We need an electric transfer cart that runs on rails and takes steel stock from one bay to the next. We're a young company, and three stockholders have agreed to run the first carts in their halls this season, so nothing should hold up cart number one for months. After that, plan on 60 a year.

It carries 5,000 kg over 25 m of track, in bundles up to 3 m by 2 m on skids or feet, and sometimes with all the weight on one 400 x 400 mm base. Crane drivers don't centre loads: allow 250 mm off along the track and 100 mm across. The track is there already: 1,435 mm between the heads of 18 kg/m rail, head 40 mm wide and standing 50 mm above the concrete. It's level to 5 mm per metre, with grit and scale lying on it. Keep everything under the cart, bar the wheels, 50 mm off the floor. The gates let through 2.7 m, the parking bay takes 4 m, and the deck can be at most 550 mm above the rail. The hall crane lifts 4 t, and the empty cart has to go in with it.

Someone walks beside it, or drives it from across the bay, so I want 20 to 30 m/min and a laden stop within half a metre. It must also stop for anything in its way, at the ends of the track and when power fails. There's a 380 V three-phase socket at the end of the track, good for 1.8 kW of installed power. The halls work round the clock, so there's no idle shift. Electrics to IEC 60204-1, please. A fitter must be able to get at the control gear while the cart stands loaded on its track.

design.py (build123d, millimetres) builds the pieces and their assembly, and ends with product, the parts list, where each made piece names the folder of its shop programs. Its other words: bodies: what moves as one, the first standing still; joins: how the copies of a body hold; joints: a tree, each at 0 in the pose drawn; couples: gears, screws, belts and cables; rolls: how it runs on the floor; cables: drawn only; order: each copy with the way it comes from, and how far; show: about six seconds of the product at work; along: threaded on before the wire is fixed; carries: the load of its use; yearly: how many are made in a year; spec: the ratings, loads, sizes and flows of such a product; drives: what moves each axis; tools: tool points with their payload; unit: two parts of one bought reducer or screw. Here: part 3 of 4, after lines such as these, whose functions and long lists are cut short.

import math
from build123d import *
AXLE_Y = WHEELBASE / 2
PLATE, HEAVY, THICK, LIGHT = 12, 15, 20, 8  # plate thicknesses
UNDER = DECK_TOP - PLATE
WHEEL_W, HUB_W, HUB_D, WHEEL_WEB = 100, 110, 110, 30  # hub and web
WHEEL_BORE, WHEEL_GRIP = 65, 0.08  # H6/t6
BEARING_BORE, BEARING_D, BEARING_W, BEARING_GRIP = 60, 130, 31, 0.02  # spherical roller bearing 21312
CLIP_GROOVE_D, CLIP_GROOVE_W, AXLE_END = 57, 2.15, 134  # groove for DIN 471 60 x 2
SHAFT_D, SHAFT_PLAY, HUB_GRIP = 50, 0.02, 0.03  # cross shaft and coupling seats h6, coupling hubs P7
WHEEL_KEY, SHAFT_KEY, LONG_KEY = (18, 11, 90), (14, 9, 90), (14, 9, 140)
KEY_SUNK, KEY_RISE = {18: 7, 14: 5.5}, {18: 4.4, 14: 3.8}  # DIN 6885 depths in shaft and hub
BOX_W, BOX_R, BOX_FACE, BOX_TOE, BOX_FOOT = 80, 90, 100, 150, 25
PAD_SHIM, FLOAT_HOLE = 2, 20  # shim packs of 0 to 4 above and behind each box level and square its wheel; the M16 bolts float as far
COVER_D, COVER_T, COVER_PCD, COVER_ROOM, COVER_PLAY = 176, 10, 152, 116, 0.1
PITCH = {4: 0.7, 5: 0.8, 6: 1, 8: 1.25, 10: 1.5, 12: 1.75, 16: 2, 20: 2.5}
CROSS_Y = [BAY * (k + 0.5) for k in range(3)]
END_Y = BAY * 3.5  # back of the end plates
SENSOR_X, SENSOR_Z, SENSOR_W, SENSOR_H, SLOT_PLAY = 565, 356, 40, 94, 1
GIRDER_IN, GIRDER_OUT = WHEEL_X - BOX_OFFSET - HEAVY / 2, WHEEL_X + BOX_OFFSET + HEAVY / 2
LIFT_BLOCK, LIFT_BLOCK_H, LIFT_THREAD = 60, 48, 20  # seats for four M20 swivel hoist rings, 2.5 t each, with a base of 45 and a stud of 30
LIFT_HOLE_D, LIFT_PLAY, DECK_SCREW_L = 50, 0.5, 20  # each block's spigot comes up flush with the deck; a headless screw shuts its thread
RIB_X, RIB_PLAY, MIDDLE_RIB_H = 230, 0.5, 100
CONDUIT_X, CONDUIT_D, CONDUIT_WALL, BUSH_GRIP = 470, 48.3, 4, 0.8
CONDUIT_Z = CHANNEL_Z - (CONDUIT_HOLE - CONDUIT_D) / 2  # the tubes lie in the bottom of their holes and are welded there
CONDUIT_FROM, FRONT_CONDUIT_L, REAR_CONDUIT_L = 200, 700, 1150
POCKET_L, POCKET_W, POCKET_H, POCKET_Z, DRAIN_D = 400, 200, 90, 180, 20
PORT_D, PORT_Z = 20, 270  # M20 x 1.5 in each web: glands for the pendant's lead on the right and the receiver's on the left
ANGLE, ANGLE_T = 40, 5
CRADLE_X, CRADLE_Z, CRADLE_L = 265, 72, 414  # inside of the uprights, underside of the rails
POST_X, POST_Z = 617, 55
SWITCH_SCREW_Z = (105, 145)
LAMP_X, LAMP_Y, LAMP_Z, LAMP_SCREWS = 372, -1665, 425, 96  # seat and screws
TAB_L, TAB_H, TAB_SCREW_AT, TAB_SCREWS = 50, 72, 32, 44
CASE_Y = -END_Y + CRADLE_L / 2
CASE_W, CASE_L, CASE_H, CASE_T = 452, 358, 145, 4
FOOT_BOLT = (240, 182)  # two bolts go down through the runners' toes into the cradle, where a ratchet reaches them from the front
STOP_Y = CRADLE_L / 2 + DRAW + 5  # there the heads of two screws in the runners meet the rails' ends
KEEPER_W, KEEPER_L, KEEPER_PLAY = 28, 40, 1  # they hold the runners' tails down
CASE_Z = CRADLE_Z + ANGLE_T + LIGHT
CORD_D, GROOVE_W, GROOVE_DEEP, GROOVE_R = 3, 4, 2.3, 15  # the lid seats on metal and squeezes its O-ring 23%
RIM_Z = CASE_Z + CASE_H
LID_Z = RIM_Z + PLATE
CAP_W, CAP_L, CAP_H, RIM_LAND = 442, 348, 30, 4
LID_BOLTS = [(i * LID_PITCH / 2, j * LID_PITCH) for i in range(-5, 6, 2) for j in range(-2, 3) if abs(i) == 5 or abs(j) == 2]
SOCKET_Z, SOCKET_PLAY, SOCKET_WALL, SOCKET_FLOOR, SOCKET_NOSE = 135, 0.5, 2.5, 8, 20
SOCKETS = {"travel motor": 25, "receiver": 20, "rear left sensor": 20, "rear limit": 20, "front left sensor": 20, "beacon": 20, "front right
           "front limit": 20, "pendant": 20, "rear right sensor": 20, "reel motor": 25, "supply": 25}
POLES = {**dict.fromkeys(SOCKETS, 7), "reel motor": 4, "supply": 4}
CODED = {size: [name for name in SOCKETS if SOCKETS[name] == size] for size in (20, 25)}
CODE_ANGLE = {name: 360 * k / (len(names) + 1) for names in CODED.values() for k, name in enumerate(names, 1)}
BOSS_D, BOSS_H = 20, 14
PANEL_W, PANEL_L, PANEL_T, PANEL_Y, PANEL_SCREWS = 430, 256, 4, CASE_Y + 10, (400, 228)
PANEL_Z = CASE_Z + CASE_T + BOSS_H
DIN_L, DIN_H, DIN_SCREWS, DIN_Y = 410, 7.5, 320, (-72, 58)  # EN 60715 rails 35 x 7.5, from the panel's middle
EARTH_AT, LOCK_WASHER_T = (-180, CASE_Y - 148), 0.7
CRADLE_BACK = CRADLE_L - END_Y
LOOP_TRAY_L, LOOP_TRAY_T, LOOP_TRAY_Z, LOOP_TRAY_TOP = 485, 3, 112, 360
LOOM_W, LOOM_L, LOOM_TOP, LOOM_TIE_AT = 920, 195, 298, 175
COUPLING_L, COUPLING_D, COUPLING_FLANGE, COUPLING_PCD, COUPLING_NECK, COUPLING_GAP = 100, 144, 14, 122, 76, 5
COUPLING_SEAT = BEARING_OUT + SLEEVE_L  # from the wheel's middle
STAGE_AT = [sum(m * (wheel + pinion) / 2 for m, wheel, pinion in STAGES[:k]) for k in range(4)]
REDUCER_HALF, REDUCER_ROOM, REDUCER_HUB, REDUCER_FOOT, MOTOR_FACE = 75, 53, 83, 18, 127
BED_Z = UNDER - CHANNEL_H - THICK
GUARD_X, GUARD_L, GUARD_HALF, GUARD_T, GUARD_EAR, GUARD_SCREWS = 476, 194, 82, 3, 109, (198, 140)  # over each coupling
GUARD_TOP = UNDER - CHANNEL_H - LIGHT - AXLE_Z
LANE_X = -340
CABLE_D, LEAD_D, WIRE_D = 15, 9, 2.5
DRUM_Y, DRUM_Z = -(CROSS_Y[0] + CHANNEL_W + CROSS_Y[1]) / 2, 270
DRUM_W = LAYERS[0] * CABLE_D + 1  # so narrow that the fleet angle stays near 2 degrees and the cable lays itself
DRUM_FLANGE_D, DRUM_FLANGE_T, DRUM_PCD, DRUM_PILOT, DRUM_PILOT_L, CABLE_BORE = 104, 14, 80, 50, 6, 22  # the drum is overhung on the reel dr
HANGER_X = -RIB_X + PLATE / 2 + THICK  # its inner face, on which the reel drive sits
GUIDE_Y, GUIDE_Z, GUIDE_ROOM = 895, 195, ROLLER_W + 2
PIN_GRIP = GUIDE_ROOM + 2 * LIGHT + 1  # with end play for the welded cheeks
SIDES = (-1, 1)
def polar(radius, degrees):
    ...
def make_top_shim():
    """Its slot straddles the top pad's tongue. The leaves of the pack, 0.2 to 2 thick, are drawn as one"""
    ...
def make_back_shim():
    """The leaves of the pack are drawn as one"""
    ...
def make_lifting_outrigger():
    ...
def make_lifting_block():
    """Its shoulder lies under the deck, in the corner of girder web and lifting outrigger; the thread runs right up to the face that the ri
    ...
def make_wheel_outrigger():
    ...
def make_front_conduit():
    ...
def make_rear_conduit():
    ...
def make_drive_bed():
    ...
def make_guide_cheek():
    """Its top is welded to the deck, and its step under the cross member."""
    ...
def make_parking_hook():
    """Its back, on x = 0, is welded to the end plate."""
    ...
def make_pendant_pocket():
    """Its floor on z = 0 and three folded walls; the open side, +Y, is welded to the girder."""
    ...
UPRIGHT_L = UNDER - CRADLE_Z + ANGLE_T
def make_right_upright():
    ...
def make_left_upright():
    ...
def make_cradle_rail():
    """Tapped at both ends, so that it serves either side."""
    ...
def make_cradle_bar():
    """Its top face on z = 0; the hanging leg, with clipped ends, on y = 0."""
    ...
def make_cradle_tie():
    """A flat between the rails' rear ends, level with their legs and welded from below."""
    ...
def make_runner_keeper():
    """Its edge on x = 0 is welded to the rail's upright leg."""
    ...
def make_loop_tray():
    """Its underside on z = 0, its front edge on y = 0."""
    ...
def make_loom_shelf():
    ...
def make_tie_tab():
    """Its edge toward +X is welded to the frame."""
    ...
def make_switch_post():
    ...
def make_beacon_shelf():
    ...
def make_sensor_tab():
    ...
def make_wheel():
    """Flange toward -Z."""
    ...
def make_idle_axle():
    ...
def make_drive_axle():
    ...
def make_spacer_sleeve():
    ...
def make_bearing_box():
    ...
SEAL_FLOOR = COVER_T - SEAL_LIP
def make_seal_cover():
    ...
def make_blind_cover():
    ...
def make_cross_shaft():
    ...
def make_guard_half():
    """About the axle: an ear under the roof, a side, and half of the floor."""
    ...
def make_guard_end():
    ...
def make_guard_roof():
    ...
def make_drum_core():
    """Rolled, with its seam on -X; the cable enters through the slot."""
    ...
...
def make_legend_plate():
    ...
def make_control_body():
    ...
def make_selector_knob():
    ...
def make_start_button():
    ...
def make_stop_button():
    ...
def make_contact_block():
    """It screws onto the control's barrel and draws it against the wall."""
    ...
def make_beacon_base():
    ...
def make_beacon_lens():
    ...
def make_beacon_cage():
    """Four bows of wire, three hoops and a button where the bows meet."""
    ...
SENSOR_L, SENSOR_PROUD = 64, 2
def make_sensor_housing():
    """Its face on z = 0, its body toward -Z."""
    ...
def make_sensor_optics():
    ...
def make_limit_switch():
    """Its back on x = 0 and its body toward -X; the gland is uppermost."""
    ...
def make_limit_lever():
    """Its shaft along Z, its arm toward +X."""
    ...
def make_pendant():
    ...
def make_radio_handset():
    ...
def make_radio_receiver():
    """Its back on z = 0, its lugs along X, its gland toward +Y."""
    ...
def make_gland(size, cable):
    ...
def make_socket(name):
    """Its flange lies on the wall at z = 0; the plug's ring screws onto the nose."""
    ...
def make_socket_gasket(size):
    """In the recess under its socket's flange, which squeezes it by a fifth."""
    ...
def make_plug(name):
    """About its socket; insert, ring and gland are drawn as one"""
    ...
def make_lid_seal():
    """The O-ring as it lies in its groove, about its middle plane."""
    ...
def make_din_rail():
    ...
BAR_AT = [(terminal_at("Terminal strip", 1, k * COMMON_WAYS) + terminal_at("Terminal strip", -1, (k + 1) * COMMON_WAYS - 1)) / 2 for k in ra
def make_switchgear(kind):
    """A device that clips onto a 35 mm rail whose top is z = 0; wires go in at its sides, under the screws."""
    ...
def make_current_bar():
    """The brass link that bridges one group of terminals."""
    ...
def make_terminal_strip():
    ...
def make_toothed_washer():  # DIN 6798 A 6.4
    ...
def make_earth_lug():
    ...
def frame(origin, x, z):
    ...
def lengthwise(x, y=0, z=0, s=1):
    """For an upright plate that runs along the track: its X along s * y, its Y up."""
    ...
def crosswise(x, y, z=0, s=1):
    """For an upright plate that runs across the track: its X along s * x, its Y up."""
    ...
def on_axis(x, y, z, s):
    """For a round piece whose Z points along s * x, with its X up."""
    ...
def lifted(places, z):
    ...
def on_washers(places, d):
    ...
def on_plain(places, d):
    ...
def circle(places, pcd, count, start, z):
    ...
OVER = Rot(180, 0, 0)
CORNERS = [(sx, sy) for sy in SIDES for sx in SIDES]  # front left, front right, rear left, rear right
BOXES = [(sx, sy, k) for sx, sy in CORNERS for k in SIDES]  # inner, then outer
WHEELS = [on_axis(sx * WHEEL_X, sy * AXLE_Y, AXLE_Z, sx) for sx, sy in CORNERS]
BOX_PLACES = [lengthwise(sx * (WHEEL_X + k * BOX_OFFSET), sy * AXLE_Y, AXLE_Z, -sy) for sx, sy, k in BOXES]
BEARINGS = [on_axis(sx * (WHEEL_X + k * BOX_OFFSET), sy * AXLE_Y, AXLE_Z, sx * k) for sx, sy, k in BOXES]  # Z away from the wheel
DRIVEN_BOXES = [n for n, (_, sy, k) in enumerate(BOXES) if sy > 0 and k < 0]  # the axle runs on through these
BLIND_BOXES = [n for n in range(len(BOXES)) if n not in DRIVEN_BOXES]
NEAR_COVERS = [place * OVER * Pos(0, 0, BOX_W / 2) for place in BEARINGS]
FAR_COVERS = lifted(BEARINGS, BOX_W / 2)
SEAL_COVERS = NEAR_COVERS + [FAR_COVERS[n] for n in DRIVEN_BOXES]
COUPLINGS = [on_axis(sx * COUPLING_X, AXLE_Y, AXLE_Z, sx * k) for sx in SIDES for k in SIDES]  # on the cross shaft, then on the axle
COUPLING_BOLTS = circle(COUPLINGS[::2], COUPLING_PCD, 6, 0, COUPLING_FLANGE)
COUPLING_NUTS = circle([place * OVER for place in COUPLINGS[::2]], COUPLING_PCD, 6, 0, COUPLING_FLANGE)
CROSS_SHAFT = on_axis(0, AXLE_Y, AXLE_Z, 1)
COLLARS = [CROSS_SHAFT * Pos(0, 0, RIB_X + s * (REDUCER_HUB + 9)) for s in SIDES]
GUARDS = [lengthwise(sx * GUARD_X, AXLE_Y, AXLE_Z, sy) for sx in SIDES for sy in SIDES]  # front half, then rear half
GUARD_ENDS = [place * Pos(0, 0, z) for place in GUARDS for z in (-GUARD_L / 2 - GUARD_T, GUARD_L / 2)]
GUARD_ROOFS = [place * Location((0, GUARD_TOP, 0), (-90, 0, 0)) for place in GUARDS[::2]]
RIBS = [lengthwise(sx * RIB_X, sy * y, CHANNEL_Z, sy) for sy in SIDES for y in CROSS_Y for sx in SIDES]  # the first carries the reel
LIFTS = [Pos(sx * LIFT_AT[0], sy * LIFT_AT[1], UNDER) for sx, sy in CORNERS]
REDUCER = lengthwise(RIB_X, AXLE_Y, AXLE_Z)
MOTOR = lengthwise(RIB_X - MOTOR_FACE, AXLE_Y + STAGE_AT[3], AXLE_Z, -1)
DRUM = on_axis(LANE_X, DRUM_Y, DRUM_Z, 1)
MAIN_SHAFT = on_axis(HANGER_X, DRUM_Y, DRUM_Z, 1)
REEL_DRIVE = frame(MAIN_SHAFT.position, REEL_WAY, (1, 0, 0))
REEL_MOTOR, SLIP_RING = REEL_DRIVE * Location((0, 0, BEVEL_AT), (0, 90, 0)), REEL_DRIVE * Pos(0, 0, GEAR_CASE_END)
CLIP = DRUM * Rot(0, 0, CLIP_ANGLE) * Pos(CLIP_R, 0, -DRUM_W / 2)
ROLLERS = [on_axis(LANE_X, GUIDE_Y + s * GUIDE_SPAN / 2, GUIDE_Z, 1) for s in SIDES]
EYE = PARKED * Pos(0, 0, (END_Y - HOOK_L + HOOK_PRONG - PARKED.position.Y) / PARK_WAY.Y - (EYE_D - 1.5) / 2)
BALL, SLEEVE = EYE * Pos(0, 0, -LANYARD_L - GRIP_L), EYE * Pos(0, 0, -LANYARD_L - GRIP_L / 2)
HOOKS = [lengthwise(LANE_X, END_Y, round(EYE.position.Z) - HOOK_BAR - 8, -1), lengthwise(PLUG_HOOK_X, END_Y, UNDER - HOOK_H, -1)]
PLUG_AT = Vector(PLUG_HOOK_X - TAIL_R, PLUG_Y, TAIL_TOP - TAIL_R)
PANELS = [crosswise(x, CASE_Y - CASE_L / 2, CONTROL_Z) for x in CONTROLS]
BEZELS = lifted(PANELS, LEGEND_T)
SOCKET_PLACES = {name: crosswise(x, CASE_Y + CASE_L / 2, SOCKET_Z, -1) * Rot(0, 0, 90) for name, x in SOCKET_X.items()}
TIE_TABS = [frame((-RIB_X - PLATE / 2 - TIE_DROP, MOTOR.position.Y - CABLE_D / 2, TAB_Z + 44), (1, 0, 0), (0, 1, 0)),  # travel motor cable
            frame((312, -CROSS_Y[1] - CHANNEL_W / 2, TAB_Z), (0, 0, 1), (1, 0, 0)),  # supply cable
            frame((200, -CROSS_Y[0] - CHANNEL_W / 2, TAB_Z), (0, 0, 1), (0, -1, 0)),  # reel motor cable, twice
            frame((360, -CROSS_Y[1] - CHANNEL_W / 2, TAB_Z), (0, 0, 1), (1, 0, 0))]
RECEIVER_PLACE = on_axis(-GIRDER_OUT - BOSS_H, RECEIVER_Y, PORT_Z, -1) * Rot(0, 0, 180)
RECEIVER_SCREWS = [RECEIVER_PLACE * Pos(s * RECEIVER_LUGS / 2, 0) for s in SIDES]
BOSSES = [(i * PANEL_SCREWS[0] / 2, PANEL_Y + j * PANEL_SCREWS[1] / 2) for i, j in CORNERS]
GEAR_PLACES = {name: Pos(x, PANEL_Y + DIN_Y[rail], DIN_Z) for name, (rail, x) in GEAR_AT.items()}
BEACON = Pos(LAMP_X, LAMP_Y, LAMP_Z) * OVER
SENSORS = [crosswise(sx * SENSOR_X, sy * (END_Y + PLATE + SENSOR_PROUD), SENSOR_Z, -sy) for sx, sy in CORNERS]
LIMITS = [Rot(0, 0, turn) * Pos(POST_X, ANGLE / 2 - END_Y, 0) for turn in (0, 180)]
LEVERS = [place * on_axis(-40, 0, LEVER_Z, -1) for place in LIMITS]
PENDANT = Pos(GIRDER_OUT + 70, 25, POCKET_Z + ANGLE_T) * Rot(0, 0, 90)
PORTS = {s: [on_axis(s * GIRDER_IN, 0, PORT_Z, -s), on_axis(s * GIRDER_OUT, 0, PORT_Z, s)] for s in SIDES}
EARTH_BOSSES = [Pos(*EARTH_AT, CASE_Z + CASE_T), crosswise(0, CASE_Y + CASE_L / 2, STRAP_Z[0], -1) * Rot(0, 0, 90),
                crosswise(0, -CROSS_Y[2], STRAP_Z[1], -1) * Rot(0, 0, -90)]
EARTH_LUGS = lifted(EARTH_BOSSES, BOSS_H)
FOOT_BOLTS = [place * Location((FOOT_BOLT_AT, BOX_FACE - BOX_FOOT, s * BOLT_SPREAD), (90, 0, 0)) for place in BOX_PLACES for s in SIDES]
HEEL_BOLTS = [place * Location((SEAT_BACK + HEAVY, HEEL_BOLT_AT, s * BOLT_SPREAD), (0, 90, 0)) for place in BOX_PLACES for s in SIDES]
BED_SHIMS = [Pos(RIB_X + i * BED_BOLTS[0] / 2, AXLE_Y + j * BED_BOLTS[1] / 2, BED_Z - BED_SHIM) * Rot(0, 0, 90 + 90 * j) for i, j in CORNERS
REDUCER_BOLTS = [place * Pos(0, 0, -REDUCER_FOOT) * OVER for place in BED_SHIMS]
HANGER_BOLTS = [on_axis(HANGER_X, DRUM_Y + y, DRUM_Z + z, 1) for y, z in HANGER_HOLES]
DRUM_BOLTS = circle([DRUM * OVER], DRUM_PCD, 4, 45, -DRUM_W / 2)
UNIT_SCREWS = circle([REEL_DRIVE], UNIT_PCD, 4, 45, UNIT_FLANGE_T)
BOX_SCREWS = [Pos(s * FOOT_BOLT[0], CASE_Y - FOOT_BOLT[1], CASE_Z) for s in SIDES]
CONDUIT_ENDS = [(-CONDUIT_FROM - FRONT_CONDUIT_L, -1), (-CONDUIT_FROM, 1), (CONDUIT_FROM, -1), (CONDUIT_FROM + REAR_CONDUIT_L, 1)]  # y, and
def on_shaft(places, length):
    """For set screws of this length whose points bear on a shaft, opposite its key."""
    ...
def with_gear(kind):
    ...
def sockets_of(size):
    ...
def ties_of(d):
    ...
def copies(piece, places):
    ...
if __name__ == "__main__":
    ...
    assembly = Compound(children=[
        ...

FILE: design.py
        *copies(make_lifting_outrigger(), [crosswise(0, sy * (CROSS_Y[1] + PLATE / 2), 0, sx) for sx, sy in CORNERS]),  # Lifting outrigger
        *copies(make_wheel_outrigger(), [crosswise(0, sy * (CROSS_Y[2] + PLATE / 2), 0, sx) for sx, sy in CORNERS]),  # Wheel outrigger
        *copies(make_lifting_block(), LIFTS),  # Lifting block
        *copies(make_set_screw(LIFT_THREAD, DECK_SCREW_L), lifted(LIFTS, PLATE)),  # Deck screw
        *copies(make_front_conduit(), [crosswise(s * CONDUIT_X, -CONDUIT_FROM, CONDUIT_Z) for s in SIDES]),  # Front conduit
        *copies(make_rear_conduit(), [crosswise(s * CONDUIT_X, CONDUIT_FROM, CONDUIT_Z, -1) for s in SIDES]),  # Rear conduit
        *copies(make_conduit_bush(), [crosswise(s * CONDUIT_X, y, CONDUIT_Z, -way) for y, way in CONDUIT_ENDS for s in SIDES]),  # Conduit bush
        Pos(RIB_X, AXLE_Y, BED_Z) * make_drive_bed(),  # Drive bed-1
        *copies(make_guide_cheek(), [lengthwise(LANE_X + s * (GUIDE_ROOM + LIGHT) / 2, GUIDE_Y, GUIDE_Z) for s in SIDES]),  # Guide cheek
        *copies(make_parking_hook(), HOOKS),  # Parking hook
        Pos(GIRDER_OUT, 0, POCKET_Z) * Rot(0, 0, 90) * make_pendant_pocket(),  # Pendant pocket-1
        *copies(make_right_upright(), [Pos(0, CASE_Y) * Rot(0, 0, turn) * Pos(CRADLE_X, -CRADLE_L / 2, UNDER - UPRIGHT_L) for turn in (0, 180)]),  # Right upright
        *copies(make_left_upright(), [Pos(0, CASE_Y) * Rot(0, 0, turn) * Pos(-CRADLE_X, -CRADLE_L / 2, UNDER - UPRIGHT_L) * Rot(0, 0, 90) for turn in (0, 180)]),  # Left upright
        *copies(make_cradle_rail(), [crosswise(s * CRADLE_X, CASE_Y, CRADLE_Z, -s) for s in SIDES]),  # Cradle rail
        Pos(0, -END_Y, CRADLE_Z) * make_cradle_bar(),  # Cradle bar-1
        Pos(0, CRADLE_BACK - ANGLE / 2, CRADLE_Z) * make_cradle_tie(),  # Cradle tie-1
        *copies(make_runner_keeper(), [Pos(s * (CRADLE_X - ANGLE_T), CRADLE_BACK - KEEPER_L / 2, CASE_Z + KEEPER_PLAY) * Rot(0, 0, 90 + 90 * s) for s in SIDES]),  # Runner keeper
        Pos(0, CRADLE_BACK, LOOP_TRAY_Z) * make_loop_tray(),  # Loop tray-1
        Pos(0, CRADLE_BACK, LOOM_TOP) * make_loom_shelf(),  # Loom shelf-1
        *copies(make_tie_tab(), TIE_TABS),  # Tie tab
        *copies(make_cable_tie(CABLE_D), ties_of(CABLE_D) + TIE_TABS[:2]),  # Large tie
        *copies(make_cable_tie(LEAD_D), ties_of(LEAD_D) + TIE_TABS[2:]),  # Small tie
        *copies(make_switch_post(), [place * Pos(0, ANGLE / 2, POST_Z) * Rot(0, 0, -90) for place in LIMITS]),  # Switch post
        Pos(LAMP_X, LAMP_Y, LAMP_Z) * make_beacon_shelf(),  # Beacon shelf-1
        *copies(make_sensor_tab(), [lengthwise(sx * (SENSOR_X - (SENSOR_W + ANGLE_T) / 2), sy * END_Y, SENSOR_Z, -sy) for sx, sy in CORNERS]),  # Sensor tab

        *copies(make_wheel(), WHEELS),  # Wheel
        *copies(make_idle_axle(), WHEELS[:2]),  # Idle axle
        *copies(make_drive_axle(), WHEELS[2:]),  # Drive axle
        *copies(make_key(*WHEEL_KEY), [place * Pos(WHEEL_BORE / 2 - KEY_SUNK[18], 0) for place in WHEELS]),  # Wheel key
        *copies(make_spacer_sleeve(), lifted(WHEELS, HUB_W / 2) + lifted(WHEELS[2:], -COUPLING_SEAT)),  # Spacer sleeve
        *copies(make_bearing_box(), BOX_PLACES),  # Bearing box
        *copies(make_bearing_outer_ring(), BEARINGS),  # Bearing outer ring
        *copies(make_bearing_inner_ring(), BEARINGS),  # Bearing inner ring
        *copies(make_circlip(CLIP_GROOVE_D, 69, 2), lifted([BEARINGS[n] for n in BLIND_BOXES], BEARING_W / 2)),  # Axle circlip
        *copies(make_seal_cover(), SEAL_COVERS),  # Seal cover
        *copies(make_shaft_seal(), lifted(SEAL_COVERS, SEAL_FLOOR)),  # Shaft seal

        *copies(make_blind_cover(), [FAR_COVERS[n] for n in BLIND_BOXES]),  # Blind cover
        *copies(make_hex_bolt(8, 25), circle(NEAR_COVERS + FAR_COVERS, COVER_PCD, 4, 45, COVER_T)),  # Cover bolt
        *copies(make_grease_nipple(), [place * Location((-BOX_R, 0, 0), (0, -90, 0)) for place in BOX_PLACES]),  # Grease nipple
        *copies(make_top_shim(), [place * Location((0, BOX_FACE + PAD_SHIM, 0), (90, 0, 0)) for place in BOX_PLACES]),  # Top shim
        *copies(make_back_shim(), [place * frame((BOX_FACE + PAD_SHIM, 0, 0), (0, 1, 0), (-1, 0, 0)) for place in BOX_PLACES]),  # Back shim
        *copies(make_cap_screw(16, 55), on_washers(on_plain(FOOT_BOLTS, 16), 16)),  # Foot bolt
        *copies(make_cap_screw(16, 65), on_washers(on_plain(HEEL_BOLTS, 16), 16)),  # Heel bolt
        *copies(make_spring_washer(16), on_plain(FOOT_BOLTS + HEEL_BOLTS, 16)),  # M16 washer
        *copies(make_plain_washer(16), FOOT_BOLTS + HEEL_BOLTS),  # M16 plain washer

        CROSS_SHAFT * make_cross_shaft(),  # Cross shaft-1
        *copies(make_key(*SHAFT_KEY), [place * Pos(SHAFT_D / 2 - KEY_SUNK[14], 0) for place in lifted(COUPLINGS, COUPLING_GAP + COUPLING_L / 2)]),  # Shaft key
        CROSS_SHAFT * Pos(SHAFT_D / 2 - KEY_SUNK[14], 0, RIB_X) * make_key(*LONG_KEY),  # Reducer key-1
        *copies(make_coupling_half(), COUPLINGS),  # Coupling half
        *copies(make_shaft_collar(), COLLARS),  # Shaft collar
        *copies(make_set_screw(8, 10), on_shaft(lifted(COUPLINGS, COUPLING_GAP + COUPLING_L - HUB_SCREW_AT), 10)),  # Set screw
        *copies(make_set_screw(10, 10), on_shaft(COLLARS, 10)),  # Collar screw
        *copies(make_cap_screw(8, 40), COUPLING_BOLTS),  # Coupling bolt
        *copies(make_lock_nut(8), COUPLING_NUTS),  # Coupling nut
        REDUCER * make_reducer_case(),  # Reducer case-1
        CROSS_SHAFT * Pos(0, 0, RIB_X) * make_reducer_output(),  # Reducer output-1
        REDUCER * Pos(STAGE_AT[1], 0) * make_reducer_shaft(1),  # Reducer slow shaft-1
        REDUCER * Pos(STAGE_AT[2], 0) * make_reducer_shaft(2),  # Reducer fast shaft-1
        *copies(make_unit_bearing(*OUTPUT_BEARING), lifted([REDUCER, REDUCER * OVER], REDUCER_ROOM)),  # Reducer output bearing
        *copies(make_unit_bearing(*SHAFT_BEARING), [place * Pos(at, 0, REDUCER_ROOM) for place in (REDUCER, REDUCER * OVER) for at in STAGE_AT[1:3]]),  # Reducer shaft bearing
        MOTOR * make_motor_frame(),  # Motor frame-1
        MOTOR * make_stator(130, 80, *STATOR, 24),  # Motor stator-1
        MOTOR * make_motor_rotor(),  # Motor rotor-1
        *copies(make_unit_bearing(*MOTOR_BEARING), [MOTOR * Pos(0, 0, z) for z in MOTOR_BEARINGS]),  # Motor bearing
        MOTOR * make_brake_hub(),  # Brake hub-1
        MOTOR * make_brake_disc(),  # Brake disc-1
        MOTOR * make_brake_plate(),  # Brake pressure plate-1
        MOTOR * make_brake_magnet(),  # Brake magnet-1
        *copies(make_brake_spring(), circle([MOTOR], SPRING_PCD, 4, 0, MAGNET_AT - BRAKE_GAP)),  # Brake spring
        MOTOR * make_motor_fan(),  # Motor fan-1
        MOTOR * make_fan_cowl(),  # Fan cowl-1
        *copies(make_bed_shim(), BED_SHIMS),  # Bed shim
        *copies(make_plain_washer(12), REDUCER_BOLTS),  # M12 plain washer
        *copies(make_cap_screw(12, 50), on_washers(on_plain(REDUCER_BOLTS, 12), 12)),  # Reducer bolt
        *copies(make_spring_washer(12), on_plain(REDUCER_BOLTS, 12) + HANGER_BOLTS),  # M12 washer
        *copies(make_guard_roof(), GUARD_ROOFS),  # Guard roof
        *copies(make_guard_half(), GUARDS),  # Guard half
        *copies(make_guard_end(), GUARD_ENDS),  # Guard end
        *copies(make_cap_screw(6, 10), [place * Location((GUARD_SCREWS[0] / 2, GUARD_TOP - GUARD_T, s * GUARD_SCREWS[1] / 2), (90, 0, 0)) for place in GUARDS for s in SIDES]),  # Guard screw

        DRUM * make_drum_core(),  # Drum core-1
        DRUM * Pos(0, 0, DRUM_W / 2) * make_drum_disc(),  # Drum disc-1
        DRUM * Pos(0, 0, -DRUM_W / 2) * make_drum_ring(),  # Drum ring-1
        *copies(make_hex_bolt(8, 20), on_washers(DRUM_BOLTS, 8)),  # Drum bolt
        *copies(make_spring_washer(8), DRUM_BOLTS + UNIT_SCREWS + BOX_SCREWS),  # M8 washer
        DRUM * make_slot_grommet(),  # Slot grommet-1
        DRUM * make_cable_coil(),  # Cable coil-1
        CLIP * make_cable_clip(),  # Cable clip-1
        CLIP * Pos(0, 0, -LIGHT) * OVER * make_pan_screw(5, 16),  # Clip screw-1
        CLIP * Pos(0, 0, 1) * Rot(0, 0, 90) * make_lock_nut(5),  # Clip nut-1
        MAIN_SHAFT * Pos(0, 0, DRUM_FLANGE_AT - DRUM_PILOT_L) * OVER * make_gland(25, CABLE_D),  # Large gland-1
        lengthwise(HANGER_X - THICK, DRUM_Y, DRUM_Z) * make_reel_hanger(),  # Reel hanger-1
        *copies(make_hex_bolt(12, 35), on_washers(HANGER_BOLTS, 12)),  # Hanger bolt
        REEL_DRIVE * make_reel_gear_case(),  # Reel gear case-1
        MAIN_SHAFT * make_reel_drive_output(),  # Reel drive output-1
        *copies(make_unit_bearing(*MAIN_BEARING), [MAIN_SHAFT * Pos(0, 0, z) for z in MAIN_BEARINGS]),  # Reel bearing
        REEL_MOTOR * make_reel_drive_case(),  # Reel drive case-1
        REEL_MOTOR * make_reel_pinion(),  # Reel pinion-1
        REEL_MOTOR * make_hysteresis_disc(),  # Hysteresis disc-1
        REEL_MOTOR * make_reel_motor_rotor(),  # Reel motor rotor-1
        REEL_MOTOR * make_stator(96, 56, *REEL_STATOR, 18),  # Reel motor stator-1
        SLIP_RING * make_slip_ring_cover(),  # Slip ring cover-1
        SLIP_RING * make_brush_holder(),  # Brush holder-1
        SLIP_RING * make_slip_rings(),  # Slip rings-1
        *copies(make_cap_screw(8, 25), on_washers(UNIT_SCREWS, 8)),  # Unit screw
        *copies(make_guide_roller(), ROLLERS),  # Guide roller
        *copies(make_roller_pin(), lifted(ROLLERS, -PIN_GRIP / 2)),  # Roller pin
        *copies(make_e_clip(), lifted(ROLLERS, PIN_GRIP / 2)),  # Pin clip
        BALL * make_stop_ball(),  # Stop ball-1
        EYE * make_cable_grip(),  # Cable grip-1
        Pos(PLUG_AT) * OVER * make_supply_plug(),  # Supply plug-1

        Pos(0, CASE_Y, CASE_Z) * make_box_body(),  # Box body-1
        Pos(0, CASE_Y, RIM_Z) * make_box_flange(),  # Box flange-1
        Pos(0, CASE_Y, LID_Z - GROOVE_DEEP / 2) * make_lid_seal(),  # Lid seal-1
        Pos(0, CASE_Y, LID_Z) * make_lid_flange(),  # Lid flange-1
        Pos(0, CASE_Y, LID_Z + PLATE + CAP_H) * OVER * make_lid_cap(),  # Lid cap-1
        *copies(make_cap_screw(8, 20), [Pos(x, CASE_Y + y, LID_Z + PLATE) for x, y in LID_BOLTS]),  # Lid screw
        *copies(make_box_runner(), [frame((s * FOOT_BOLT[0], CASE_Y, CASE_Z - LIGHT / 2), (s, 0, 0), (0, 0, s)) for s in SIDES]),  # Box runner
        *copies(make_cap_screw(6, 8), [Pos(s * FOOT_BOLT[0], CASE_Y + STOP_Y, CASE_Z - LIGHT) * OVER for s in SIDES]),  # Runner stop
        *copies(make_hex_bolt(8, 20), on_washers(BOX_SCREWS, 8)),  # Box screw
        *copies(make_weld_boss(), [Pos(x, y, CASE_Z + CASE_T) for x, y in BOSSES] + EARTH_BOSSES + lifted(RECEIVER_SCREWS, -BOSS_H)),  # Weld boss
        Pos(0, PANEL_Y, PANEL_Z) * make_mounting_plate(),  # Mounting plate-1
        *copies(make_pan_screw(6, 12), [Pos(x, y, PANEL_Z + PANEL_T) for x, y in BOSSES]),  # Plate screw
        *copies(make_earth_lug(), EARTH_LUGS),  # Earth lug
        *copies(make_toothed_washer(), lifted(EARTH_LUGS, 1)),  # Toothed washer
        *copies(make_pan_screw(6, 12), lifted(EARTH_LUGS, 1 + LOCK_WASHER_T)),  # Earth screw
        *copies(make_din_rail(), [Pos(0, PANEL_Y + y, PANEL_Z + PANEL_T) for y in DIN_Y]),  # Mounting rail
        *copies(make_pan_screw(4, 5), [Pos(x, PANEL_Y + y, PANEL_Z + PANEL_T + 1) for x, y in DIN_HOLES]),  # Rail screw
        *copies(make_switchgear("Breaker"), with_gear("Breaker")),  # Breaker
        *copies(make_switchgear("Contactor"), with_gear("Contactor")),  # Contactor
        *copies(make_switchgear("Overload relay"), with_gear("Overload relay")),  # Overload relay
        *copies(make_switchgear("Reel breaker"), with_gear("Reel breaker")),  # Reel breaker
        *copies(make_switchgear("Fuse holder"), with_gear("Fuse holder")),  # Fuse holder
        *copies(make_switchgear("Transformer"), with_gear("Transformer")),  # Transformer
        *copies(make_switchgear("Sensor supply"), with_gear("Sensor supply")),  # Sensor supply
        *copies(make_switchgear("Brake rectifier"), with_gear("Brake rectifier")),  # Brake rectifier
        *copies(make_switchgear("Relay"), with_gear("Relay")),  # Relay
        *copies(make_switchgear("Phase relay"), with_gear("Phase relay")),  # Phase relay
        GEAR_PLACES["Terminal strip-1"] * make_terminal_strip(),  # Terminal strip-1
        *copies(make_current_bar(), [GEAR_PLACES["Terminal strip-1"] * Pos(at) for at in BAR_AT]),  # Current bar
        *copies(make_switchgear("End clamp"), with_gear("End clamp")),  # End clamp
        *copies(make_gland(20, LEAD_D), PORTS[-1] + PORTS[1]),  # Small gland
        SOCKET_PLACES["receiver"] * make_socket("receiver"),  # Small socket A-1
        SOCKET_PLACES["rear left sensor"] * make_socket("rear left sensor"),  # Small socket B-1
        SOCKET_PLACES["rear limit"] * make_socket("rear limit"),  # Small socket C-1
        SOCKET_PLACES["front left sensor"] * make_socket("front left sensor"),  # Small socket D-1
        SOCKET_PLACES["beacon"] * make_socket("beacon"),  # Small socket E-1
        SOCKET_PLACES["front right sensor"] * make_socket("front right sensor"),  # Small socket F-1
        SOCKET_PLACES["front limit"] * make_socket("front limit"),  # Small socket G-1
        SOCKET_PLACES["pendant"] * make_socket("pendant"),  # Small socket H-1
        SOCKET_PLACES["rear right sensor"] * make_socket("rear right sensor"),  # Small socket J-1
        SOCKET_PLACES["travel motor"] * make_socket("travel motor"),  # Large socket A-1
        SOCKET_PLACES["reel motor"] * make_socket("reel motor"),  # Large socket B-1
        SOCKET_PLACES["supply"] * make_socket("supply"),  # Supply inlet-1
        *copies(make_socket_gasket(20), sockets_of(20)),  # Small gasket
        *copies(make_socket_gasket(25), sockets_of(25)),  # Large gasket
        *copies(make_nut(20, 24, 5), lifted(sockets_of(20), -CASE_T - 5)),  # Small socket nut
        *copies(make_nut(25, 30, 5), lifted(sockets_of(25), -CASE_T - 5)),  # Large socket nut
        SOCKET_PLACES["receiver"] * make_plug("receiver"),  # Small plug A-1
        SOCKET_PLACES["rear left sensor"] * make_plug("rear left sensor"),  # Small plug B-1
        SOCKET_PLACES["rear limit"] * make_plug("rear limit"),  # Small plug C-1
        SOCKET_PLACES["front left sensor"] * make_plug("front left sensor"),  # Small plug D-1
        SOCKET_PLACES["beacon"] * make_plug("beacon"),  # Small plug E-1
        SOCKET_PLACES["front right sensor"] * make_plug("front right sensor"),  # Small plug F-1
        SOCKET_PLACES["front limit"] * make_plug("front limit"),  # Small plug G-1
        SOCKET_PLACES["pendant"] * make_plug("pendant"),  # Small plug H-1
        SOCKET_PLACES["rear right sensor"] * make_plug("rear right sensor"),  # Small plug J-1
        SOCKET_PLACES["travel motor"] * make_plug("travel motor"),  # Large plug A-1
        SOCKET_PLACES["reel motor"] * make_plug("reel motor"),  # Large plug B-1
        SOCKET_PLACES["supply"] * make_plug("supply"),  # Supply connector-1
        *copies(make_legend_plate(), PANELS),  # Legend plate
        BEZELS[0] * make_control_body(),  # Selector body-1
        BEZELS[0] * Rot(0, 0, -10) * make_selector_knob(),  # Selector knob-1
        BEZELS[1] * make_control_body(),  # Start body-1
        BEZELS[1] * make_start_button(),  # Start button-1
        BEZELS[2] * make_control_body(),  # Stop body-1
        BEZELS[2] * make_stop_button(),  # Stop button-1
        PANELS[0] * OVER * Pos(0, 0, CASE_T) * make_contact_block(),  # Selector contacts-1
        PANELS[1] * OVER * Pos(0, 0, CASE_T) * make_contact_block(),  # Start contacts-1
        PANELS[2] * OVER * Pos(0, 0, CASE_T) * make_contact_block(),  # Stop contacts-1

        BEACON * make_beacon_base(),  # Beacon base-1
        BEACON * make_beacon_lens(),  # Beacon lens-1
        BEACON * make_beacon_cage(),  # Beacon cage-1
        *copies(make_cap_screw(6, 16), circle([BEACON], LAMP_SCREWS * math.sqrt(2), 4, 45, 8)),  # Beacon screw
        *copies(make_sensor_housing(), SENSORS),  # Sensor housing
        *copies(make_sensor_optics(), SENSORS),  # Sensor optics
        *copies(make_cap_screw(5, 16), [on_axis(sx * (SENSOR_X - SENSOR_W / 2 - ANGLE_T), sy * (END_Y - TAB_SCREW_AT), SENSOR_Z + k * TAB_SCREWS / 2, -sx) for sx, sy in CORNERS for k in SIDES]),  # Sensor screw
        *copies(make_limit_switch(), LIMITS),  # Limit switch
        *copies(make_limit_lever(), LEVERS),  # Limit lever
        *copies(make_cap_screw(5, 16), [place * on_axis(ANGLE_T, 0, z, 1) for place in LIMITS for z in SWITCH_SCREW_Z]),  # Switch screw
        PENDANT * make_pendant(),  # Pendant-1
        PENDANT * Pos(0, -66) * make_radio_handset(),  # Radio handset-1
        RECEIVER_PLACE * make_radio_receiver(),  # Radio receiver-1
        *copies(make_pan_screw(6, 16), lifted(RECEIVER_SCREWS, 4)),  # Receiver screw
    ])


# ================================================================ what each piece is
YELLOW, GREY, MOTOR_BLUE = "#f2cc05 paint", "#d6dadc paint", "#46555f paint"
S235, AXLE_STEEL = "mild steel S235", "alloy steel 42CrMo4"


def made(material, finish, *names, **more):
    return {name: {"folder": name.lower().replace(" ", "_"), "material": material, "finish": finish, **more} for name in names}


def unit(name, parts):
    """The parts of one bought unit: material, finish and grams of each."""
    return {part: {"bought": name, "material": material, "finish": finish, "grams": grams} for part, (material, finish, grams) in parts.items()}


def thread(d, start, end, male=False, pitch=None):
    return {"male": male, "d": d, "pitch": pitch or PITCH[d], "from": list(start), "to": list(end)}


# The two halves of each cable's connector, and the letter of its coding
CODE = {name: letter for names in CODED.values() for name, letter in zip(names, "ABCDEFGHJ")}
PAIRS = {name: [f"{'Small' if size == 20 else 'Large'} {half} {CODE[name]}" for half in ("socket", "plug")] for name, size in SOCKETS.items()}
PAIRS["supply"] = ["Supply inlet", "Supply connector"]


def connector(name):
    size, (fixed, free) = SOCKETS[name], PAIRS[name]
    kinds = ("panel inlet with pins", "cable connector with sleeves") if name == "supply" else ("panel socket with sleeves", "cable plug with pins")
    rating, finish, grams = (f"{POLES[name]} poles, 63 V 5 A", "black plastic", (22, 35)) if size == 20 else (f"{POLES[name] - 1} poles and earth, 500 V 25 A", "red plastic", (36, 55))
    text = f"M{size}, {rating}, IP67, coding {CODE[name]} at {CODE_ANGLE[name]:.0f} degrees"
    return {**unit(f"{kinds[0]} {text}", {fixed: ("PA6", finish, grams[0])}), **unit(f"{kinds[1]} and screw ring {text}", {free: ("PA6", finish, grams[1])})}


PIECES = {
    **made(S235, YELLOW, "Deck plate", "End plate", "Side plate", "Girder web", "Top flange", "Bottom flange", "Diaphragm", "Wheel seat", "Top pad", "Plain pad",
           "Back pad", "Toe gusset", "Cross member", "Deck rib", "Middle rib", "Reel beam", "Outrigger", "Lifting outrigger", "Wheel outrigger", "Lifting block",
           "Front conduit", "Rear conduit", "Drive bed", "Guide cheek", "Parking hook", "Pendant pocket", "Right upright", "Left upright", "Cradle rail", "Cradle bar",
           "Cradle tie", "Runner keeper", "Loop tray", "Loom shelf", "Tie tab", "Switch post", "Beacon shelf", "Sensor tab",
           "Guard roof", "Guard half", "Guard end", "Drum core", "Drum disc", "Drum ring", "Reel hanger"),
    **made(S235, GREY, "Box body", "Box flange", "Lid flange", "Lid cap", "Box runner", "Weld boss"),
    **made("steel DC01", "steel", "Top shim", "Back shim"),
    **made(AXLE_STEEL, "#55261f paint", "Wheel"),
    **made(AXLE_STEEL, "steel", "Idle axle", "Drive axle"),
    **made("steel C45", "steel", "Spacer sleeve", "Cross shaft"),
    **made("steel C45", "zinc steel", "Roller pin"),
    **made("ductile iron", "#26282b paint", "Bearing box", "Seal cover", "Blind cover"),
    **made("acetal (POM)", "white plastic", "Guide roller"),
    **made("galvanised steel DX51D", "zinc steel", "Mounting plate"),
    # Screws that have neither spring washer nor lock nut are bought with a locking patch to DIN 267-28, which the sizes don't say
    **{name: {"bought": size} for name, size in {
        "Cover bolt": "ISO4017 M8x25", "Foot bolt": "ISO4762 M16x55", "Heel bolt": "ISO4762 M16x65", "M16 plain washer": "ISO7089 M16", "Set screw": "ISO4026 M8x10",
        "Coupling bolt": "ISO4762 M8x40", "Coupling nut": "ISO7040 M8", "Reducer bolt": "ISO4762 M12x50", "Drum bolt": "ISO4017 M8x20", "Clip screw": "ISO7045 M5x16",
        "Clip nut": "ISO7040 M5", "Hanger bolt": "ISO4017 M12x35", "Unit screw": "ISO4762 M8x25", "Box screw": "ISO4017 M8x20", "Runner stop": "ISO4762 M6x8",
        "Plate screw": "ISO7045 M6x12", "Rail screw": "ISO7045 M4x5", "Beacon screw": "ISO4762 M6x16", "Sensor screw": "ISO4762 M5x16", "Switch screw": "ISO4762 M5x16",
        "Guard screw": "ISO4762 M6x10", "Collar screw": "ISO4026 M10x10", "Earth screw": "ISO7045 M6x12", "Receiver screw": "ISO7045 M6x16", "Pin clip": "DIN6799 12"}.items()},
    "Lid screw": {"bought": "ISO4762 M8x20", "finish": "zinc steel"},
    "Deck screw": {"bought": "ISO4026 M20x20", "finish": YELLOW},
    **{f"M{d} washer": {"bought": f"spring lock washer DIN 7980 M{d}", "material": "spring steel", "finish": "blackened steel", "grams": grams}
       for d, grams in ((8, 1.1), (12, 2.6), (16, 7))},
    **unit("heavy washer DIN 7349 13 x 30 x 6", {"M12 plain washer": ("steel", "zinc steel", 27)}),
    **unit("pack of slotted machinery shims 35 x 35 for M12", {"Bed shim": ("stainless steel 304", "steel", 29)}),
    **unit("parallel key DIN 6885 A 18 x 11 x 90", {"Wheel key": ("steel", "steel", 134)}),
    **unit("parallel key DIN 6885 A 14 x 9 x 90", {"Shaft key": ("steel", "steel", 86)}),
    **unit("parallel key DIN 6885 A 14 x 9 x 140", {"Reducer key": ("steel", "steel", 135)}),
    **unit("circlip DIN 471 60 x 2", {"Axle circlip": ("spring steel", "blackened steel", 13)}),
    **unit("spherical roller bearing 21312 W33, with grease groove, 60 x 130 x 31", {"Bearing outer ring": ("steel", "steel", 700), "Bearing inner ring": ("steel", "steel", 1350)}),
    **unit("radial shaft seal 75 x 100 x 10 NBR", {"Shaft seal": ("rubber NBR", "black rubber", 55)}),
    **unit("grease nipple DIN 71412 A M8 x 1", {"Grease nipple": ("steel", "zinc steel", 4)}),
    **unit("half of a crowned gear coupling, 2000 N m, bore 50", {"Coupling half": ("steel", "blackened steel", 4200)}),
    **unit("shaft collar DIN 705 A 50", {"Shaft collar": ("steel", "zinc steel", 420)}),
    **unit("geared brake motor 380 V 1.5 kW 1400 rpm, spring brake 10 N m, parallel-shaft helical reducer 53:1", {
        "Reducer case": ("cast iron", MOTOR_BLUE, 27000), "Reducer output": ("steel", "steel", 6000), "Reducer slow shaft": ("steel", "steel", 2100),
        "Reducer fast shaft": ("steel", "steel", 1100), "Reducer output bearing": ("steel", "steel", 440), "Reducer shaft bearing": ("steel", "steel", 110),
        "Motor frame": ("cast iron", MOTOR_BLUE, 13000), "Motor stator": ("steel", "copper", 8200), "Motor rotor": ("steel", "steel", 5500),
        "Motor bearing": ("steel", "steel", 130), "Brake hub": ("steel", "blackened steel", 100), "Brake disc": ("aluminium", "#5a4636 plastic", 230),
        "Brake pressure plate": ("steel", "steel", 880), "Brake magnet": ("steel", "zinc steel", 3900), "Brake spring": ("spring steel", "steel", 5),
        "Motor fan": ("PP", "black plastic", 70), "Fan cowl": ("steel", MOTOR_BLUE, 900)}),
    **unit("cable reel drive: planetary and bevel reducer 40:1 with backstop, hysteresis coupling, motor 380 V 0.18 kW, 4 slip rings 500 V 25 A", {
        "Reel gear case": ("cast iron", MOTOR_BLUE, 7600), "Reel drive output": ("steel", "steel", 5900), "Reel bearing": ("steel", "steel", 260),
        "Reel drive case": ("cast iron", MOTOR_BLUE, 11000), "Reel pinion": ("steel", "steel", 1270), "Hysteresis disc": ("steel", "steel", 880),
        "Reel motor rotor": ("steel", "steel", 2600), "Reel motor stator": ("steel", "copper", 2900),
        "Slip ring cover": ("aluminium", GREY, 600), "Brush holder": ("bakelite", "black plastic", 160), "Slip rings": ("brass", "brass", 1300)}),
    **unit("rubber reeling cable (N)SHTOEU-J 4G2.5, for 300 N, 31 m", {"Cable coil": ("rubber", "black rubber", 9900)}),
    **unit("clamp-on cable stop ball 50 for 15 mm cable", {"Stop ball": ("rubber NBR", "black rubber", 75)}),
    **unit("wire mesh cable grip with offset eye, 12 to 18 mm, 2 kN", {"Cable grip": ("steel", "zinc steel", 70)}),
    **unit("cable tie 4.8 x 200", {"Large tie": ("PA6", "black plastic", 1), "Small tie": ("PA6", "black plastic", 1)}),
    **unit("one-hole cable clip 15", {"Cable clip": ("steel", "zinc steel", 7)}),
    **unit("plug IEC 60309 16 A 400 V 3P+E", {"Supply plug": ("PA6", "red plastic", 160)}),
    **unit("rubber edge trim for 5 mm plate", {"Slot grommet": ("rubber NBR", "black rubber", 4)}),
    **unit("O-ring 500 x 3 NBR", {"Lid seal": ("rubber NBR", "black rubber", 14)}),
    **unit("screw-type end clamp for 35 mm rail", {"End clamp": ("PA6", "grey plastic", 9)}),
    **unit("push-in rubber bush for 40 mm conduit", {"Conduit bush": ("rubber NBR", "black rubber", 8)}),
    **unit("toothed lock washer DIN 6798 A 6.4", {"Toothed washer": ("spring steel", "zinc steel", 0.3)}),
    **unit("ring lug M6 for 2.5 mm2", {"Earth lug": ("copper", "tin", 2)}),
    **unit("top-hat rail EN 60715 35 x 7.5 x 410", {"Mounting rail": ("steel", "zinc steel", 140)}),
    **unit("circuit breaker, 3 poles, 400 V D10 A", {"Breaker": ("PA6", "white plastic", 340)}),
    **unit("contactor, 3 poles with a make and a break auxiliary contact, 400 V 12 A AC-3, coil 36 V", {"Contactor": ("PA6", "dark grey plastic", 330)}),
    **unit("thermal overload relay 2.5 to 4 A with a break contact, set to reset itself", {"Overload relay": ("PA6", "dark grey plastic", 190)}),
    **unit("motor protection breaker 0.63 to 1 A with a make auxiliary contact", {"Reel breaker": ("PA6", "light grey plastic", 290)}),
    **unit("phase sequence and phase failure relay 380 V, make contact 5 A", {"Phase relay": ("PA6", "light grey plastic", 90)}),
    **unit("fuse holder, 3 poles, with fuses 1 A, 1 A and 4 A", {"Fuse holder": ("PA6", "white plastic", 190)}),
    **unit("control transformer 380 V to 36 V 100 VA", {"Transformer": ("steel", "#3b4a63 paint", 2100)}),
    **unit("isolated, short-circuit-proof power supply 36 V AC to 24 V DC 1 A", {"Sensor supply": ("PC", "light grey plastic", 150)}),
    **unit("brake rectifier 380 V AC to 170 V DC 1 A", {"Brake rectifier": ("PA6", "black plastic", 60)}),
    **unit("relay on socket, coil 24 V DC, contact 6 A", {"Relay": ("PC", "#d9822b plastic", 70)}),
    **unit("radio remote receiver 36 V, IP65, with aerial, monitored stop relay and two direction relays", {"Radio receiver": ("ABS", "#e8a013 plastic", 550)}),
    **unit("strip of 16 feed-through terminals 4 mm2, 32 A, bridged in fours", {"Terminal strip": ("PA6", "grey plastic", 115), "Current bar": ("brass", "brass", 13)}),
    **unit("cable gland M20 x 1.5", {"Small gland": ("brass", "nickel", 40)}),
    **unit("cable gland M25 x 1.5", {"Large gland": ("brass", "nickel", 65)}),
    **{half: what for name in SOCKETS for half, what in connector(name).items()},
    **unit("flat gasket 20 x 24.5 x 2 NBR", {"Small gasket": ("rubber NBR", "black rubber", 0.4)}),
    **unit("flat gasket 25 x 29.5 x 2 NBR", {"Large gasket": ("rubber NBR", "black rubber", 0.5)}),
    **unit("lock nut M20 x 1.5", {"Small socket nut": ("brass", "nickel", 8)}),
    **unit("lock nut M25 x 1.5", {"Large socket nut": ("brass", "nickel", 12)}),
    **unit("legend plate for 22 mm controls", {"Legend plate": ("ABS", "white plastic", 1.5)}),
    **unit("selector switch 22 mm, two positions, changeover and break contact 36 V 6 A", {
        "Selector body": ("PA6", "black plastic", 15), "Selector knob": ("PA6", "black plastic", 22), "Selector contacts": ("PA6", "dark grey plastic", 45)}),
    **unit("push button 22 mm, green, make contact 36 V 6 A", {
        "Start body": ("PA6", "black plastic", 15), "Start button": ("PA6", "#08a04b plastic", 6), "Start contacts": ("PA6", "dark grey plastic", 45)}),
    **unit("emergency stop button 22 mm, latching mushroom 40, break contact 36 V 6 A", {
        "Stop body": ("PA6", "black plastic", 15), "Stop button": ("PA6", "#e23a44 plastic", 22), "Stop contacts": ("PA6", "dark grey plastic", 45)}),
    **unit("caged warning beacon lamp with sounder, 36 V 5 W", {
        "Beacon base": ("aluminium", GREY, 1300), "Beacon lens": ("glass", "#b01016 plastic", 330), "Beacon cage": ("steel", "white paint", 85)}),
    **unit("photoelectric obstacle sensor 24 V 1 W, range 3 m", {"Sensor housing": ("ABS", "#d8222a plastic", 230), "Sensor optics": ("acrylic", "#15151c plastic", 12)}),
    **unit("roller lever limit switch with spring return, 36 V 5 A", {"Limit switch": ("aluminium", "#e3e6e8 paint", 560), "Limit lever": ("steel", "#e3e6e8 paint", 90)}),
    **unit("pendant station, three keys and stop key, 36 V", {"Pendant": ("ABS", "#e8a013 plastic", 520)}),
    **unit("radio remote handset, six keys and latching stop key", {"Radio handset": ("ABS", "#e8701a plastic", 240)}),
}
for name in ("Axle circlip", "Large tie", "Small tie"):
    PIECES[name]["flexible"] = True

for name, threads in {
    "Grease nipple": [thread(8, (0, 0, 0), (0, 0, -5.5), True, 1)],
    "Coupling half": [thread(8, (-SHAFT_D / 2, 0, COUPLING_GAP + COUPLING_L - HUB_SCREW_AT), (-COUPLING_NECK / 2, 0, COUPLING_GAP + COUPLING_L - HUB_SCREW_AT))],
    "Shaft collar": [thread(10, (-SHAFT_D / 2, 0, 0), (-SHAFT_COLLAR_D / 2, 0, 0))],
    "Reel drive output": [thread(25, (0, 0, DRUM_FLANGE_AT - DRUM_PILOT_L), (0, 0, DRUM_FLANGE_AT - DRUM_PILOT_L + 14), False, 1.5),
                          *[thread(8, (*at, DRUM_FLANGE_AT), (*at, DRUM_FLANGE_AT + DRUM_FLANGE_T)) for k in range(4) for at in [polar(DRUM_PCD / 2, 45 + 90 * k)]]],
    "Girder web": [thread(PORT_D, (0, PORT_Z, -HEAVY / 2), (0, PORT_Z, HEAVY / 2), False, 1.5)],
    **{name: threads for word, size in (("Small", 20), ("Large", 25)) for name, threads in {
        f"{word} gland": [thread(size, (0, 0, 0), (0, 0, -11), True, 1.5)],
        f"{word} socket nut": [thread(size, (0, 0, 0), (0, 0, 5), False, 1.5)]}.items()},
    **{PAIRS[name][0]: [thread(size, (0, 0, 0), (0, 0, -11), True, 1.5), thread(size, (0, 0, 5), (0, 0, SOCKET_NOSE), True, 1.5)] for name, size in SOCKETS.items()},
    **{PAIRS[name][1]: [thread(size, (0, 0, 7), (0, 0, SOCKET_NOSE), False, 1.5)] for name, size in SOCKETS.items()},
    **{name: [thread(22, (0, 0, 0), (0, 0, -BARREL_L), True, 1)] for name in ("Selector body", "Start body", "Stop body")},
    **{name: [thread(22, (0, 0, 0), (0, 0, 12), False, 1)] for name in ("Selector contacts", "Start contacts", "Stop contacts")},
    "Sensor housing": [thread(5, *[(k * SENSOR_W / 2, s * TAB_SCREWS / 2, -SENSOR_PROUD - PLATE - TAB_SCREW_AT) for k in SIDES]) for s in SIDES],
    "Limit switch": [thread(5, (0, 0, z), (-14, 0, z)) for z in SWITCH_SCREW_Z],
}.items():
    PIECES[name]["threads"] = threads


def named(piece, *numbers):
    return [f"{piece}-{n}" for n in numbers]


def run(piece, first, count):
    return named(piece, *range(first, first + count))


def both_sizes(piece):
    """The small and the large copies of a piece, of which each of the box's sockets has one."""
    return run(f"Small {piece}", 1, len(CODED[20])) + run(f"Large {piece}", 1, len(CODED[25]))


def joined(how, first, *others):
    """One copy joined to each of the others; an other may be a list of copies."""
    return [[first, other, how] for group in others for other in ([group] if isinstance(group, str) else group)]


def put(what, way=None, travel=0):
    step = {"put": [what] if isinstance(what, str) else what}
    return {**step, "from": list(way), "travel": travel} if way else step


def steer(what, *moves):
    return {**put(what), "path": [list(move) for move in moves]}


def earthed(n, *moves):
    return [steer(f"{piece}-{n}", *moves) for piece in ("Earth lug", "Toothed washer", "Earth screw")]


def group(name, steps):
    return {"group": name, "steps": steps}


ABOVE, BELOW, LEFT, RIGHT, FRONT, REAR = (0, 0, 1), (0, 0, -1), (-1, 0, 0), (1, 0, 0), (0, -1, 0), (0, 1, 0)
JOINS, ORDER = [], []

# ---------------------------------------------------------------- the frame: MAG fillet welds throughout; their beads aren't drawn
for g, sx in enumerate(SIDES):
    webs, diaphragms, seats = run("Girder web", 2 * g + 1, 2), run("Diaphragm", 4 * g + 1, 4), named("Wheel seat", g + 1, g + 3)
    top, bottom = f"Top flange-{g + 1}", f"Bottom flange-{g + 1}"
    pads = [n + 1 for n, box in enumerate(BOXES) if box[0] == sx]
    for web in webs:
        JOINS += joined("weld", web, top, bottom, diaphragms, seats)
    JOINS += joined("weld", top, diaphragms) + joined("weld", bottom, seats, named("Toe gusset", *pads))
    for n in pads:
        corner = (n + 1) // 2
        JOINS += joined("weld", f"Wheel seat-{corner}", f"{'Top' if n % 2 else 'Plain'} pad-{corner}", f"Back pad-{n}", f"Toe gusset-{n}")
    ORDER.append(group(f"girder {g + 1}", [
        put(top), put(diaphragms, BELOW, 60), put(webs[0], (-sx, 0, 0), 60), put(webs[1], (sx, 0, 0), 60), put(bottom, BELOW, 60), put(seats, BELOW, 300),
        put(named("Toe gusset", *pads), BELOW, 100)]))

RIB_NAMES = ["Reel beam-1", *run("Deck rib", 1, len(RIBS) - 1)]
ORDER += [put("Cross member-1"), put(run("Middle rib", 1, 2), REAR, 60), put("Cross member-4", REAR, 60)]
JOINS += joined("weld", "Middle rib-1", named("Cross member", 1, 4)) + joined("weld", "Middle rib-2", named("Cross member", 1, 4))
for e, sy in enumerate(SIDES):
    for k in range(3):
        member, ribs = f"Cross member-{3 * e + k + 1}", RIB_NAMES[6 * e + 2 * k:][:2]
        beyond = f"Cross member-{3 * e + k + 2}" if k < 2 else f"End plate-{e + 1}"
        JOINS += joined("weld", member, ribs, named("Girder web", 1, 3)) + joined("weld", beyond, ribs)
        ORDER += [put(ribs, (0, sy, 0), 100)] + [put(beyond, (0, sy, 0), 60)] * (k < 2)
ORDER += [put("@girder 1", LEFT, 100), put("@girder 2", RIGHT, 100)]
for n, (sx, sy) in enumerate(CORNERS, 1):
    g = SIDES.index(sx)
    outriggers = [f"Outrigger-{n}", f"Lifting outrigger-{n}", f"Wheel outrigger-{n}"]
    JOINS += joined("weld", f"Girder web-{2 * g + 2}", outriggers) + joined("weld", f"Side plate-{g + 1}", outriggers) + joined("weld", "Deck plate-1", outriggers)
    JOINS += joined("weld", f"End plate-{SIDES.index(sy) + 1}", run("Girder web", 2 * g + 1, 2), f"Side plate-{g + 1}", f"Sensor tab-{n}")
    JOINS += joined("weld", f"Lifting block-{n}", f"Girder web-{2 * g + 2}", outriggers[1], "Deck plate-1")
    ORDER.append(put(outriggers, (sx, 0, 0), 100))
for s in (1, 2):
    JOINS += joined("weld", f"Front conduit-{s}", run("Cross member", 1, 2)) + joined("weld", f"Rear conduit-{s}", run("Cross member", 4, 3))
    JOINS += joined("weld", f"Cradle rail-{s}", "Cradle bar-1", "Cradle tie-1", f"Left upright-{s}", f"Right upright-{3 - s}", f"Runner keeper-{s}")
    JOINS += joined("weld", f"Switch post-{s}", f"Wheel seat-{s + 1}")
JOINS += joined("weld", "Deck plate-1", run("End plate", 1, 2), run("Side plate", 1, 2), run("Girder web", 1, 4), run("Cross member", 1, 6), RIB_NAMES,
                run("Middle rib", 1, 2), run("Guide cheek", 1, 2))
JOINS += joined("weld", "Cradle bar-1", "Left upright-1", "Right upright-1") + joined("weld", "Cross member-3", "Right upright-2", "Left upright-2", "Weld boss-7")
JOINS += joined("weld", "End plate-1", "Right upright-1", "Left upright-1", "Beacon shelf-1") + joined("weld", "End plate-2", run("Parking hook", 1, 2))
JOINS += joined("weld", "Cross member-5", run("Guide cheek", 1, 2)) + joined("weld", "Cross member-6", run("Guard roof", 1, 2))
JOINS += joined("weld", "Girder web-2", run("Weld boss", 8, 2))
JOINS += joined("weld", "Drive bed-1", "Cross member-6", named("Deck rib", 9, 11)) + joined("weld", "Pendant pocket-1", "Girder web-4")
JOINS += joined("weld", "Loom shelf-1", "Right upright-2", "Left upright-2") + joined("weld", "Loop tray-1", "Loom shelf-1", run("Deck rib", 2, 2))
JOINS += joined("weld", "Cross member-2", named("Tie tab", 2, 4)) + joined("weld", "Cross member-1", "Tie tab-3") + joined("weld", "Deck rib-10", "Tie tab-1")
ORDER += [
    put(run("Front conduit", 1, 2), FRONT, 1600), put(run("Rear conduit", 1, 2), REAR, 1600), put(run("Weld boss", 8, 2), LEFT, 350),
    put("Pendant pocket-1", RIGHT, 350), put("End plate-1", FRONT, 60), put("End plate-2", REAR, 60), put("Side plate-1", LEFT, 60), put("Side plate-2", RIGHT, 60),
    put([*run("Sensor tab", 1, 4), "Beacon shelf-1", *run("Parking hook", 1, 2)], ABOVE, 260), put("Deck plate-1", ABOVE, 60),
    # The deck's four holes are drilled now, from a jig that lies against web and outrigger; the seams there stop short of the blocks
    *[steer(f"Lifting block-{n}", (0, 0, -30), (sx * 100, 0, 0), (0, 0, -400)) for n, (sx, _) in enumerate(CORNERS, 1)],
    put(["Drive bed-1", "Weld boss-7", *run("Guard roof", 1, 2), *run("Guide cheek", 1, 2), *run("Switch post", 1, 2), *run("Tie tab", 1, 4)], BELOW, 360),
    group("cradle", [put("Cradle rail-1"), put(["Cradle bar-1", "Cradle tie-1"], BELOW, 60), put("Cradle rail-2", ABOVE, 60), put(run("Runner keeper", 1, 2), ABOVE, 60),
                     put(["Left upright-1", "Right upright-2"], LEFT, 60), put(["Left upright-2", "Right upright-1"], RIGHT, 60)]),
    put("@cradle", BELOW, 450), put("Loom shelf-1", BELOW, 280), put("Loop tray-1", BELOW, 330),
    # The milled pads go in last, tacked on one setting gauge for all four wheels, when the frame has been straightened; it takes a tongue at the inner places only
    put(run("Back pad", 1, 8), BELOW, 230), put(run("Top pad", 1, 4) + run("Plain pad", 1, 4), BELOW, 280), put(run("Deck screw", 1, 4), ABOVE, 50)]
for k, (y, way) in enumerate(CONDUIT_ENDS):
    for s in (1, 2):
        JOINS += joined("press", f"{'Front' if y < 0 else 'Rear'} conduit-{s}", f"Conduit bush-{2 * k + s}")
    ORDER.append(steer(run("Conduit bush", 2 * k + 1, 2), (0, 25 * way, 0), (0, 0, -420)))
ORDER += [steer("Small gland-1", (70, 0, 0), (0, 0, -300)), put("Small gland-2", LEFT, 400),
          steer("Small gland-3", (-70, 0, 0), (0, 0, -300)), steer("Small gland-4", (20, 0, 0), (0, 0, 30), (400, 0, 0))]

# ---------------------------------------------------------------- four wheel units
TURNING = []
for c, (sx, sy) in enumerate(CORNERS):
    out, inward = (sx, 0, 0), (-sx, 0, 0)
    shaft = f"Idle axle-{c + 1}" if sy < 0 else f"Drive axle-{c - 1}"
    turning = [shaft, f"Wheel-{c + 1}", f"Wheel key-{c + 1}", f"Spacer sleeve-{c + 1}"]
    steps = [put(shaft), put(turning[2], ABOVE, 30), put(turning[1], out, 200), put(turning[3], out, 100)]
    JOINS += joined("press", shaft, turning[1])
    for b, way, back in ((2 * c, inward, out), (2 * c + 1, out, inward)):
        n, rings = b + 1, [f"Bearing outer ring-{b + 1}", f"Bearing inner ring-{b + 1}"]
        JOINS += joined("press", shaft, rings[1]) + joined("press", f"Seal cover-{n}", f"Shaft seal-{n}")
        turning.append(rings[1])
        ORDER.append(group(f"bearing box {n}", [
            put(f"Seal cover-{n}"), put(f"Shaft seal-{n}", way, 40), put(f"Bearing box-{n}", way, 40), put(run("Cover bolt", 4 * b + 1, 4), back, 35),
            put(rings, way, 70), put(f"Grease nipple-{n}", (0, sy, 0), 20)]))
        steps.append(put(f"@bearing box {n}", way, 220))
        if b in BLIND_BOXES:
            k = BLIND_BOXES.index(b) + 1
            JOINS += joined("snap", f"Axle circlip-{k}", shaft)
            turning.append(f"Axle circlip-{k}")
            steps += [put(f"Axle circlip-{k}", way, 40), put(f"Blind cover-{k}", way, 40), put(run("Cover bolt", 4 * b + 33, 4), way, 35)]
        else:
            k, half = DRIVEN_BOXES.index(b), 2 * SIDES.index(sx) + 2
            sleeve, cover, seal = f"Spacer sleeve-{k + 5}", f"Seal cover-{k + 9}", f"Shaft seal-{k + 9}"
            JOINS += joined("press", cover, seal) + joined("press", shaft, f"Coupling half-{half}")
            turning += [sleeve, f"Shaft key-{half}", f"Coupling half-{half}", f"Set screw-{half}"]
            ORDER.append(group(f"through cover {k + 1}", [put(cover), put(seal, back, 40)]))
            steps += [put(sleeve, way, 130), put(f"@through cover {k + 1}", way, 130), put(run("Cover bolt", 4 * b + 33, 4), way, 35),
                      put(f"Shaft key-{half}", ABOVE, 30), put(f"Coupling half-{half}", way, 120), put(f"Set screw-{half}", BELOW, 30)]
    TURNING.append(turning)
    ORDER += [group(f"wheel unit {c + 1}", [*steps, put(run("Top shim", 2 * c + 1, 2), ABOVE, 30)]), put(f"@wheel unit {c + 1}", BELOW, 350),
              put(run("Back shim", 2 * c + 1, 2), BELOW, 230)]
    # The inner box is tightened first, on its tongue; the outer box is slid to the middle of the bearings' end play and tightened there
    for bolt, first, way in (("Heel bolt", 17, (0, -sy, 0)), ("Foot bolt", 1, BELOW)):
        ORDER += [put(run(washer, 4 * c + first, 4), way, 70) for washer in ("M16 plain washer", "M16 washer")] + [put(run(bolt, 4 * c + 1, 4), way, 70)]

# ---------------------------------------------------------------- travel drive
ROTOR = ["Motor rotor-1", "Brake hub-1", "Brake disc-1", "Motor fan-1"]
GEARED_MOTOR = ["Reducer case-1", "Reducer output-1", "Reducer slow shaft-1", "Reducer fast shaft-1", *run("Reducer output bearing", 1, 2), *run("Reducer shaft bearing", 1, 4),
                "Motor frame-1", "Motor stator-1", *run("Motor bearing", 1, 2), "Brake pressure plate-1", "Brake magnet-1", *run("Brake spring", 1, 4), "Fan cowl-1", *ROTOR]
JOINS += joined("press", "Cross shaft-1", named("Coupling half", 1, 3))
ORDER += [
    group("travel drive", [
        put("Cross shaft-1"), put("Reducer key-1", ABOVE, 30), put(GEARED_MOTOR, RIGHT, 900), put("Shaft collar-1", LEFT, 660), put("Shaft collar-2", RIGHT, 200),
        put(named("Shaft key", 1, 3), ABOVE, 30), put("Coupling half-1", LEFT, 120), put("Coupling half-3", RIGHT, 120),
        put(named("Set screw", 1, 3) + run("Collar screw", 1, 2), BELOW, 30)]),
    put("@travel drive", BELOW, 350), put(run("Bed shim", 1, 2), FRONT, 60), put(run("Bed shim", 3, 2), REAR, 60),
    *[put(run(piece, 1, 4), BELOW, 60) for piece in ("M12 plain washer", "M12 washer", "Reducer bolt")]]
for piece, places, travel in (("Coupling bolt", COUPLING_BOLTS, 45), ("Coupling nut", COUPLING_NUTS, -16)):
    for n, place in enumerate(places, 1):
        x, y, _ = place.position
        ORDER.append(steer(f"{piece}-{n}", (-math.copysign(1, x) * travel, 0, 0), (0, math.copysign(90, y - AXLE_Y + 1), 0), (0, 0, -300)))
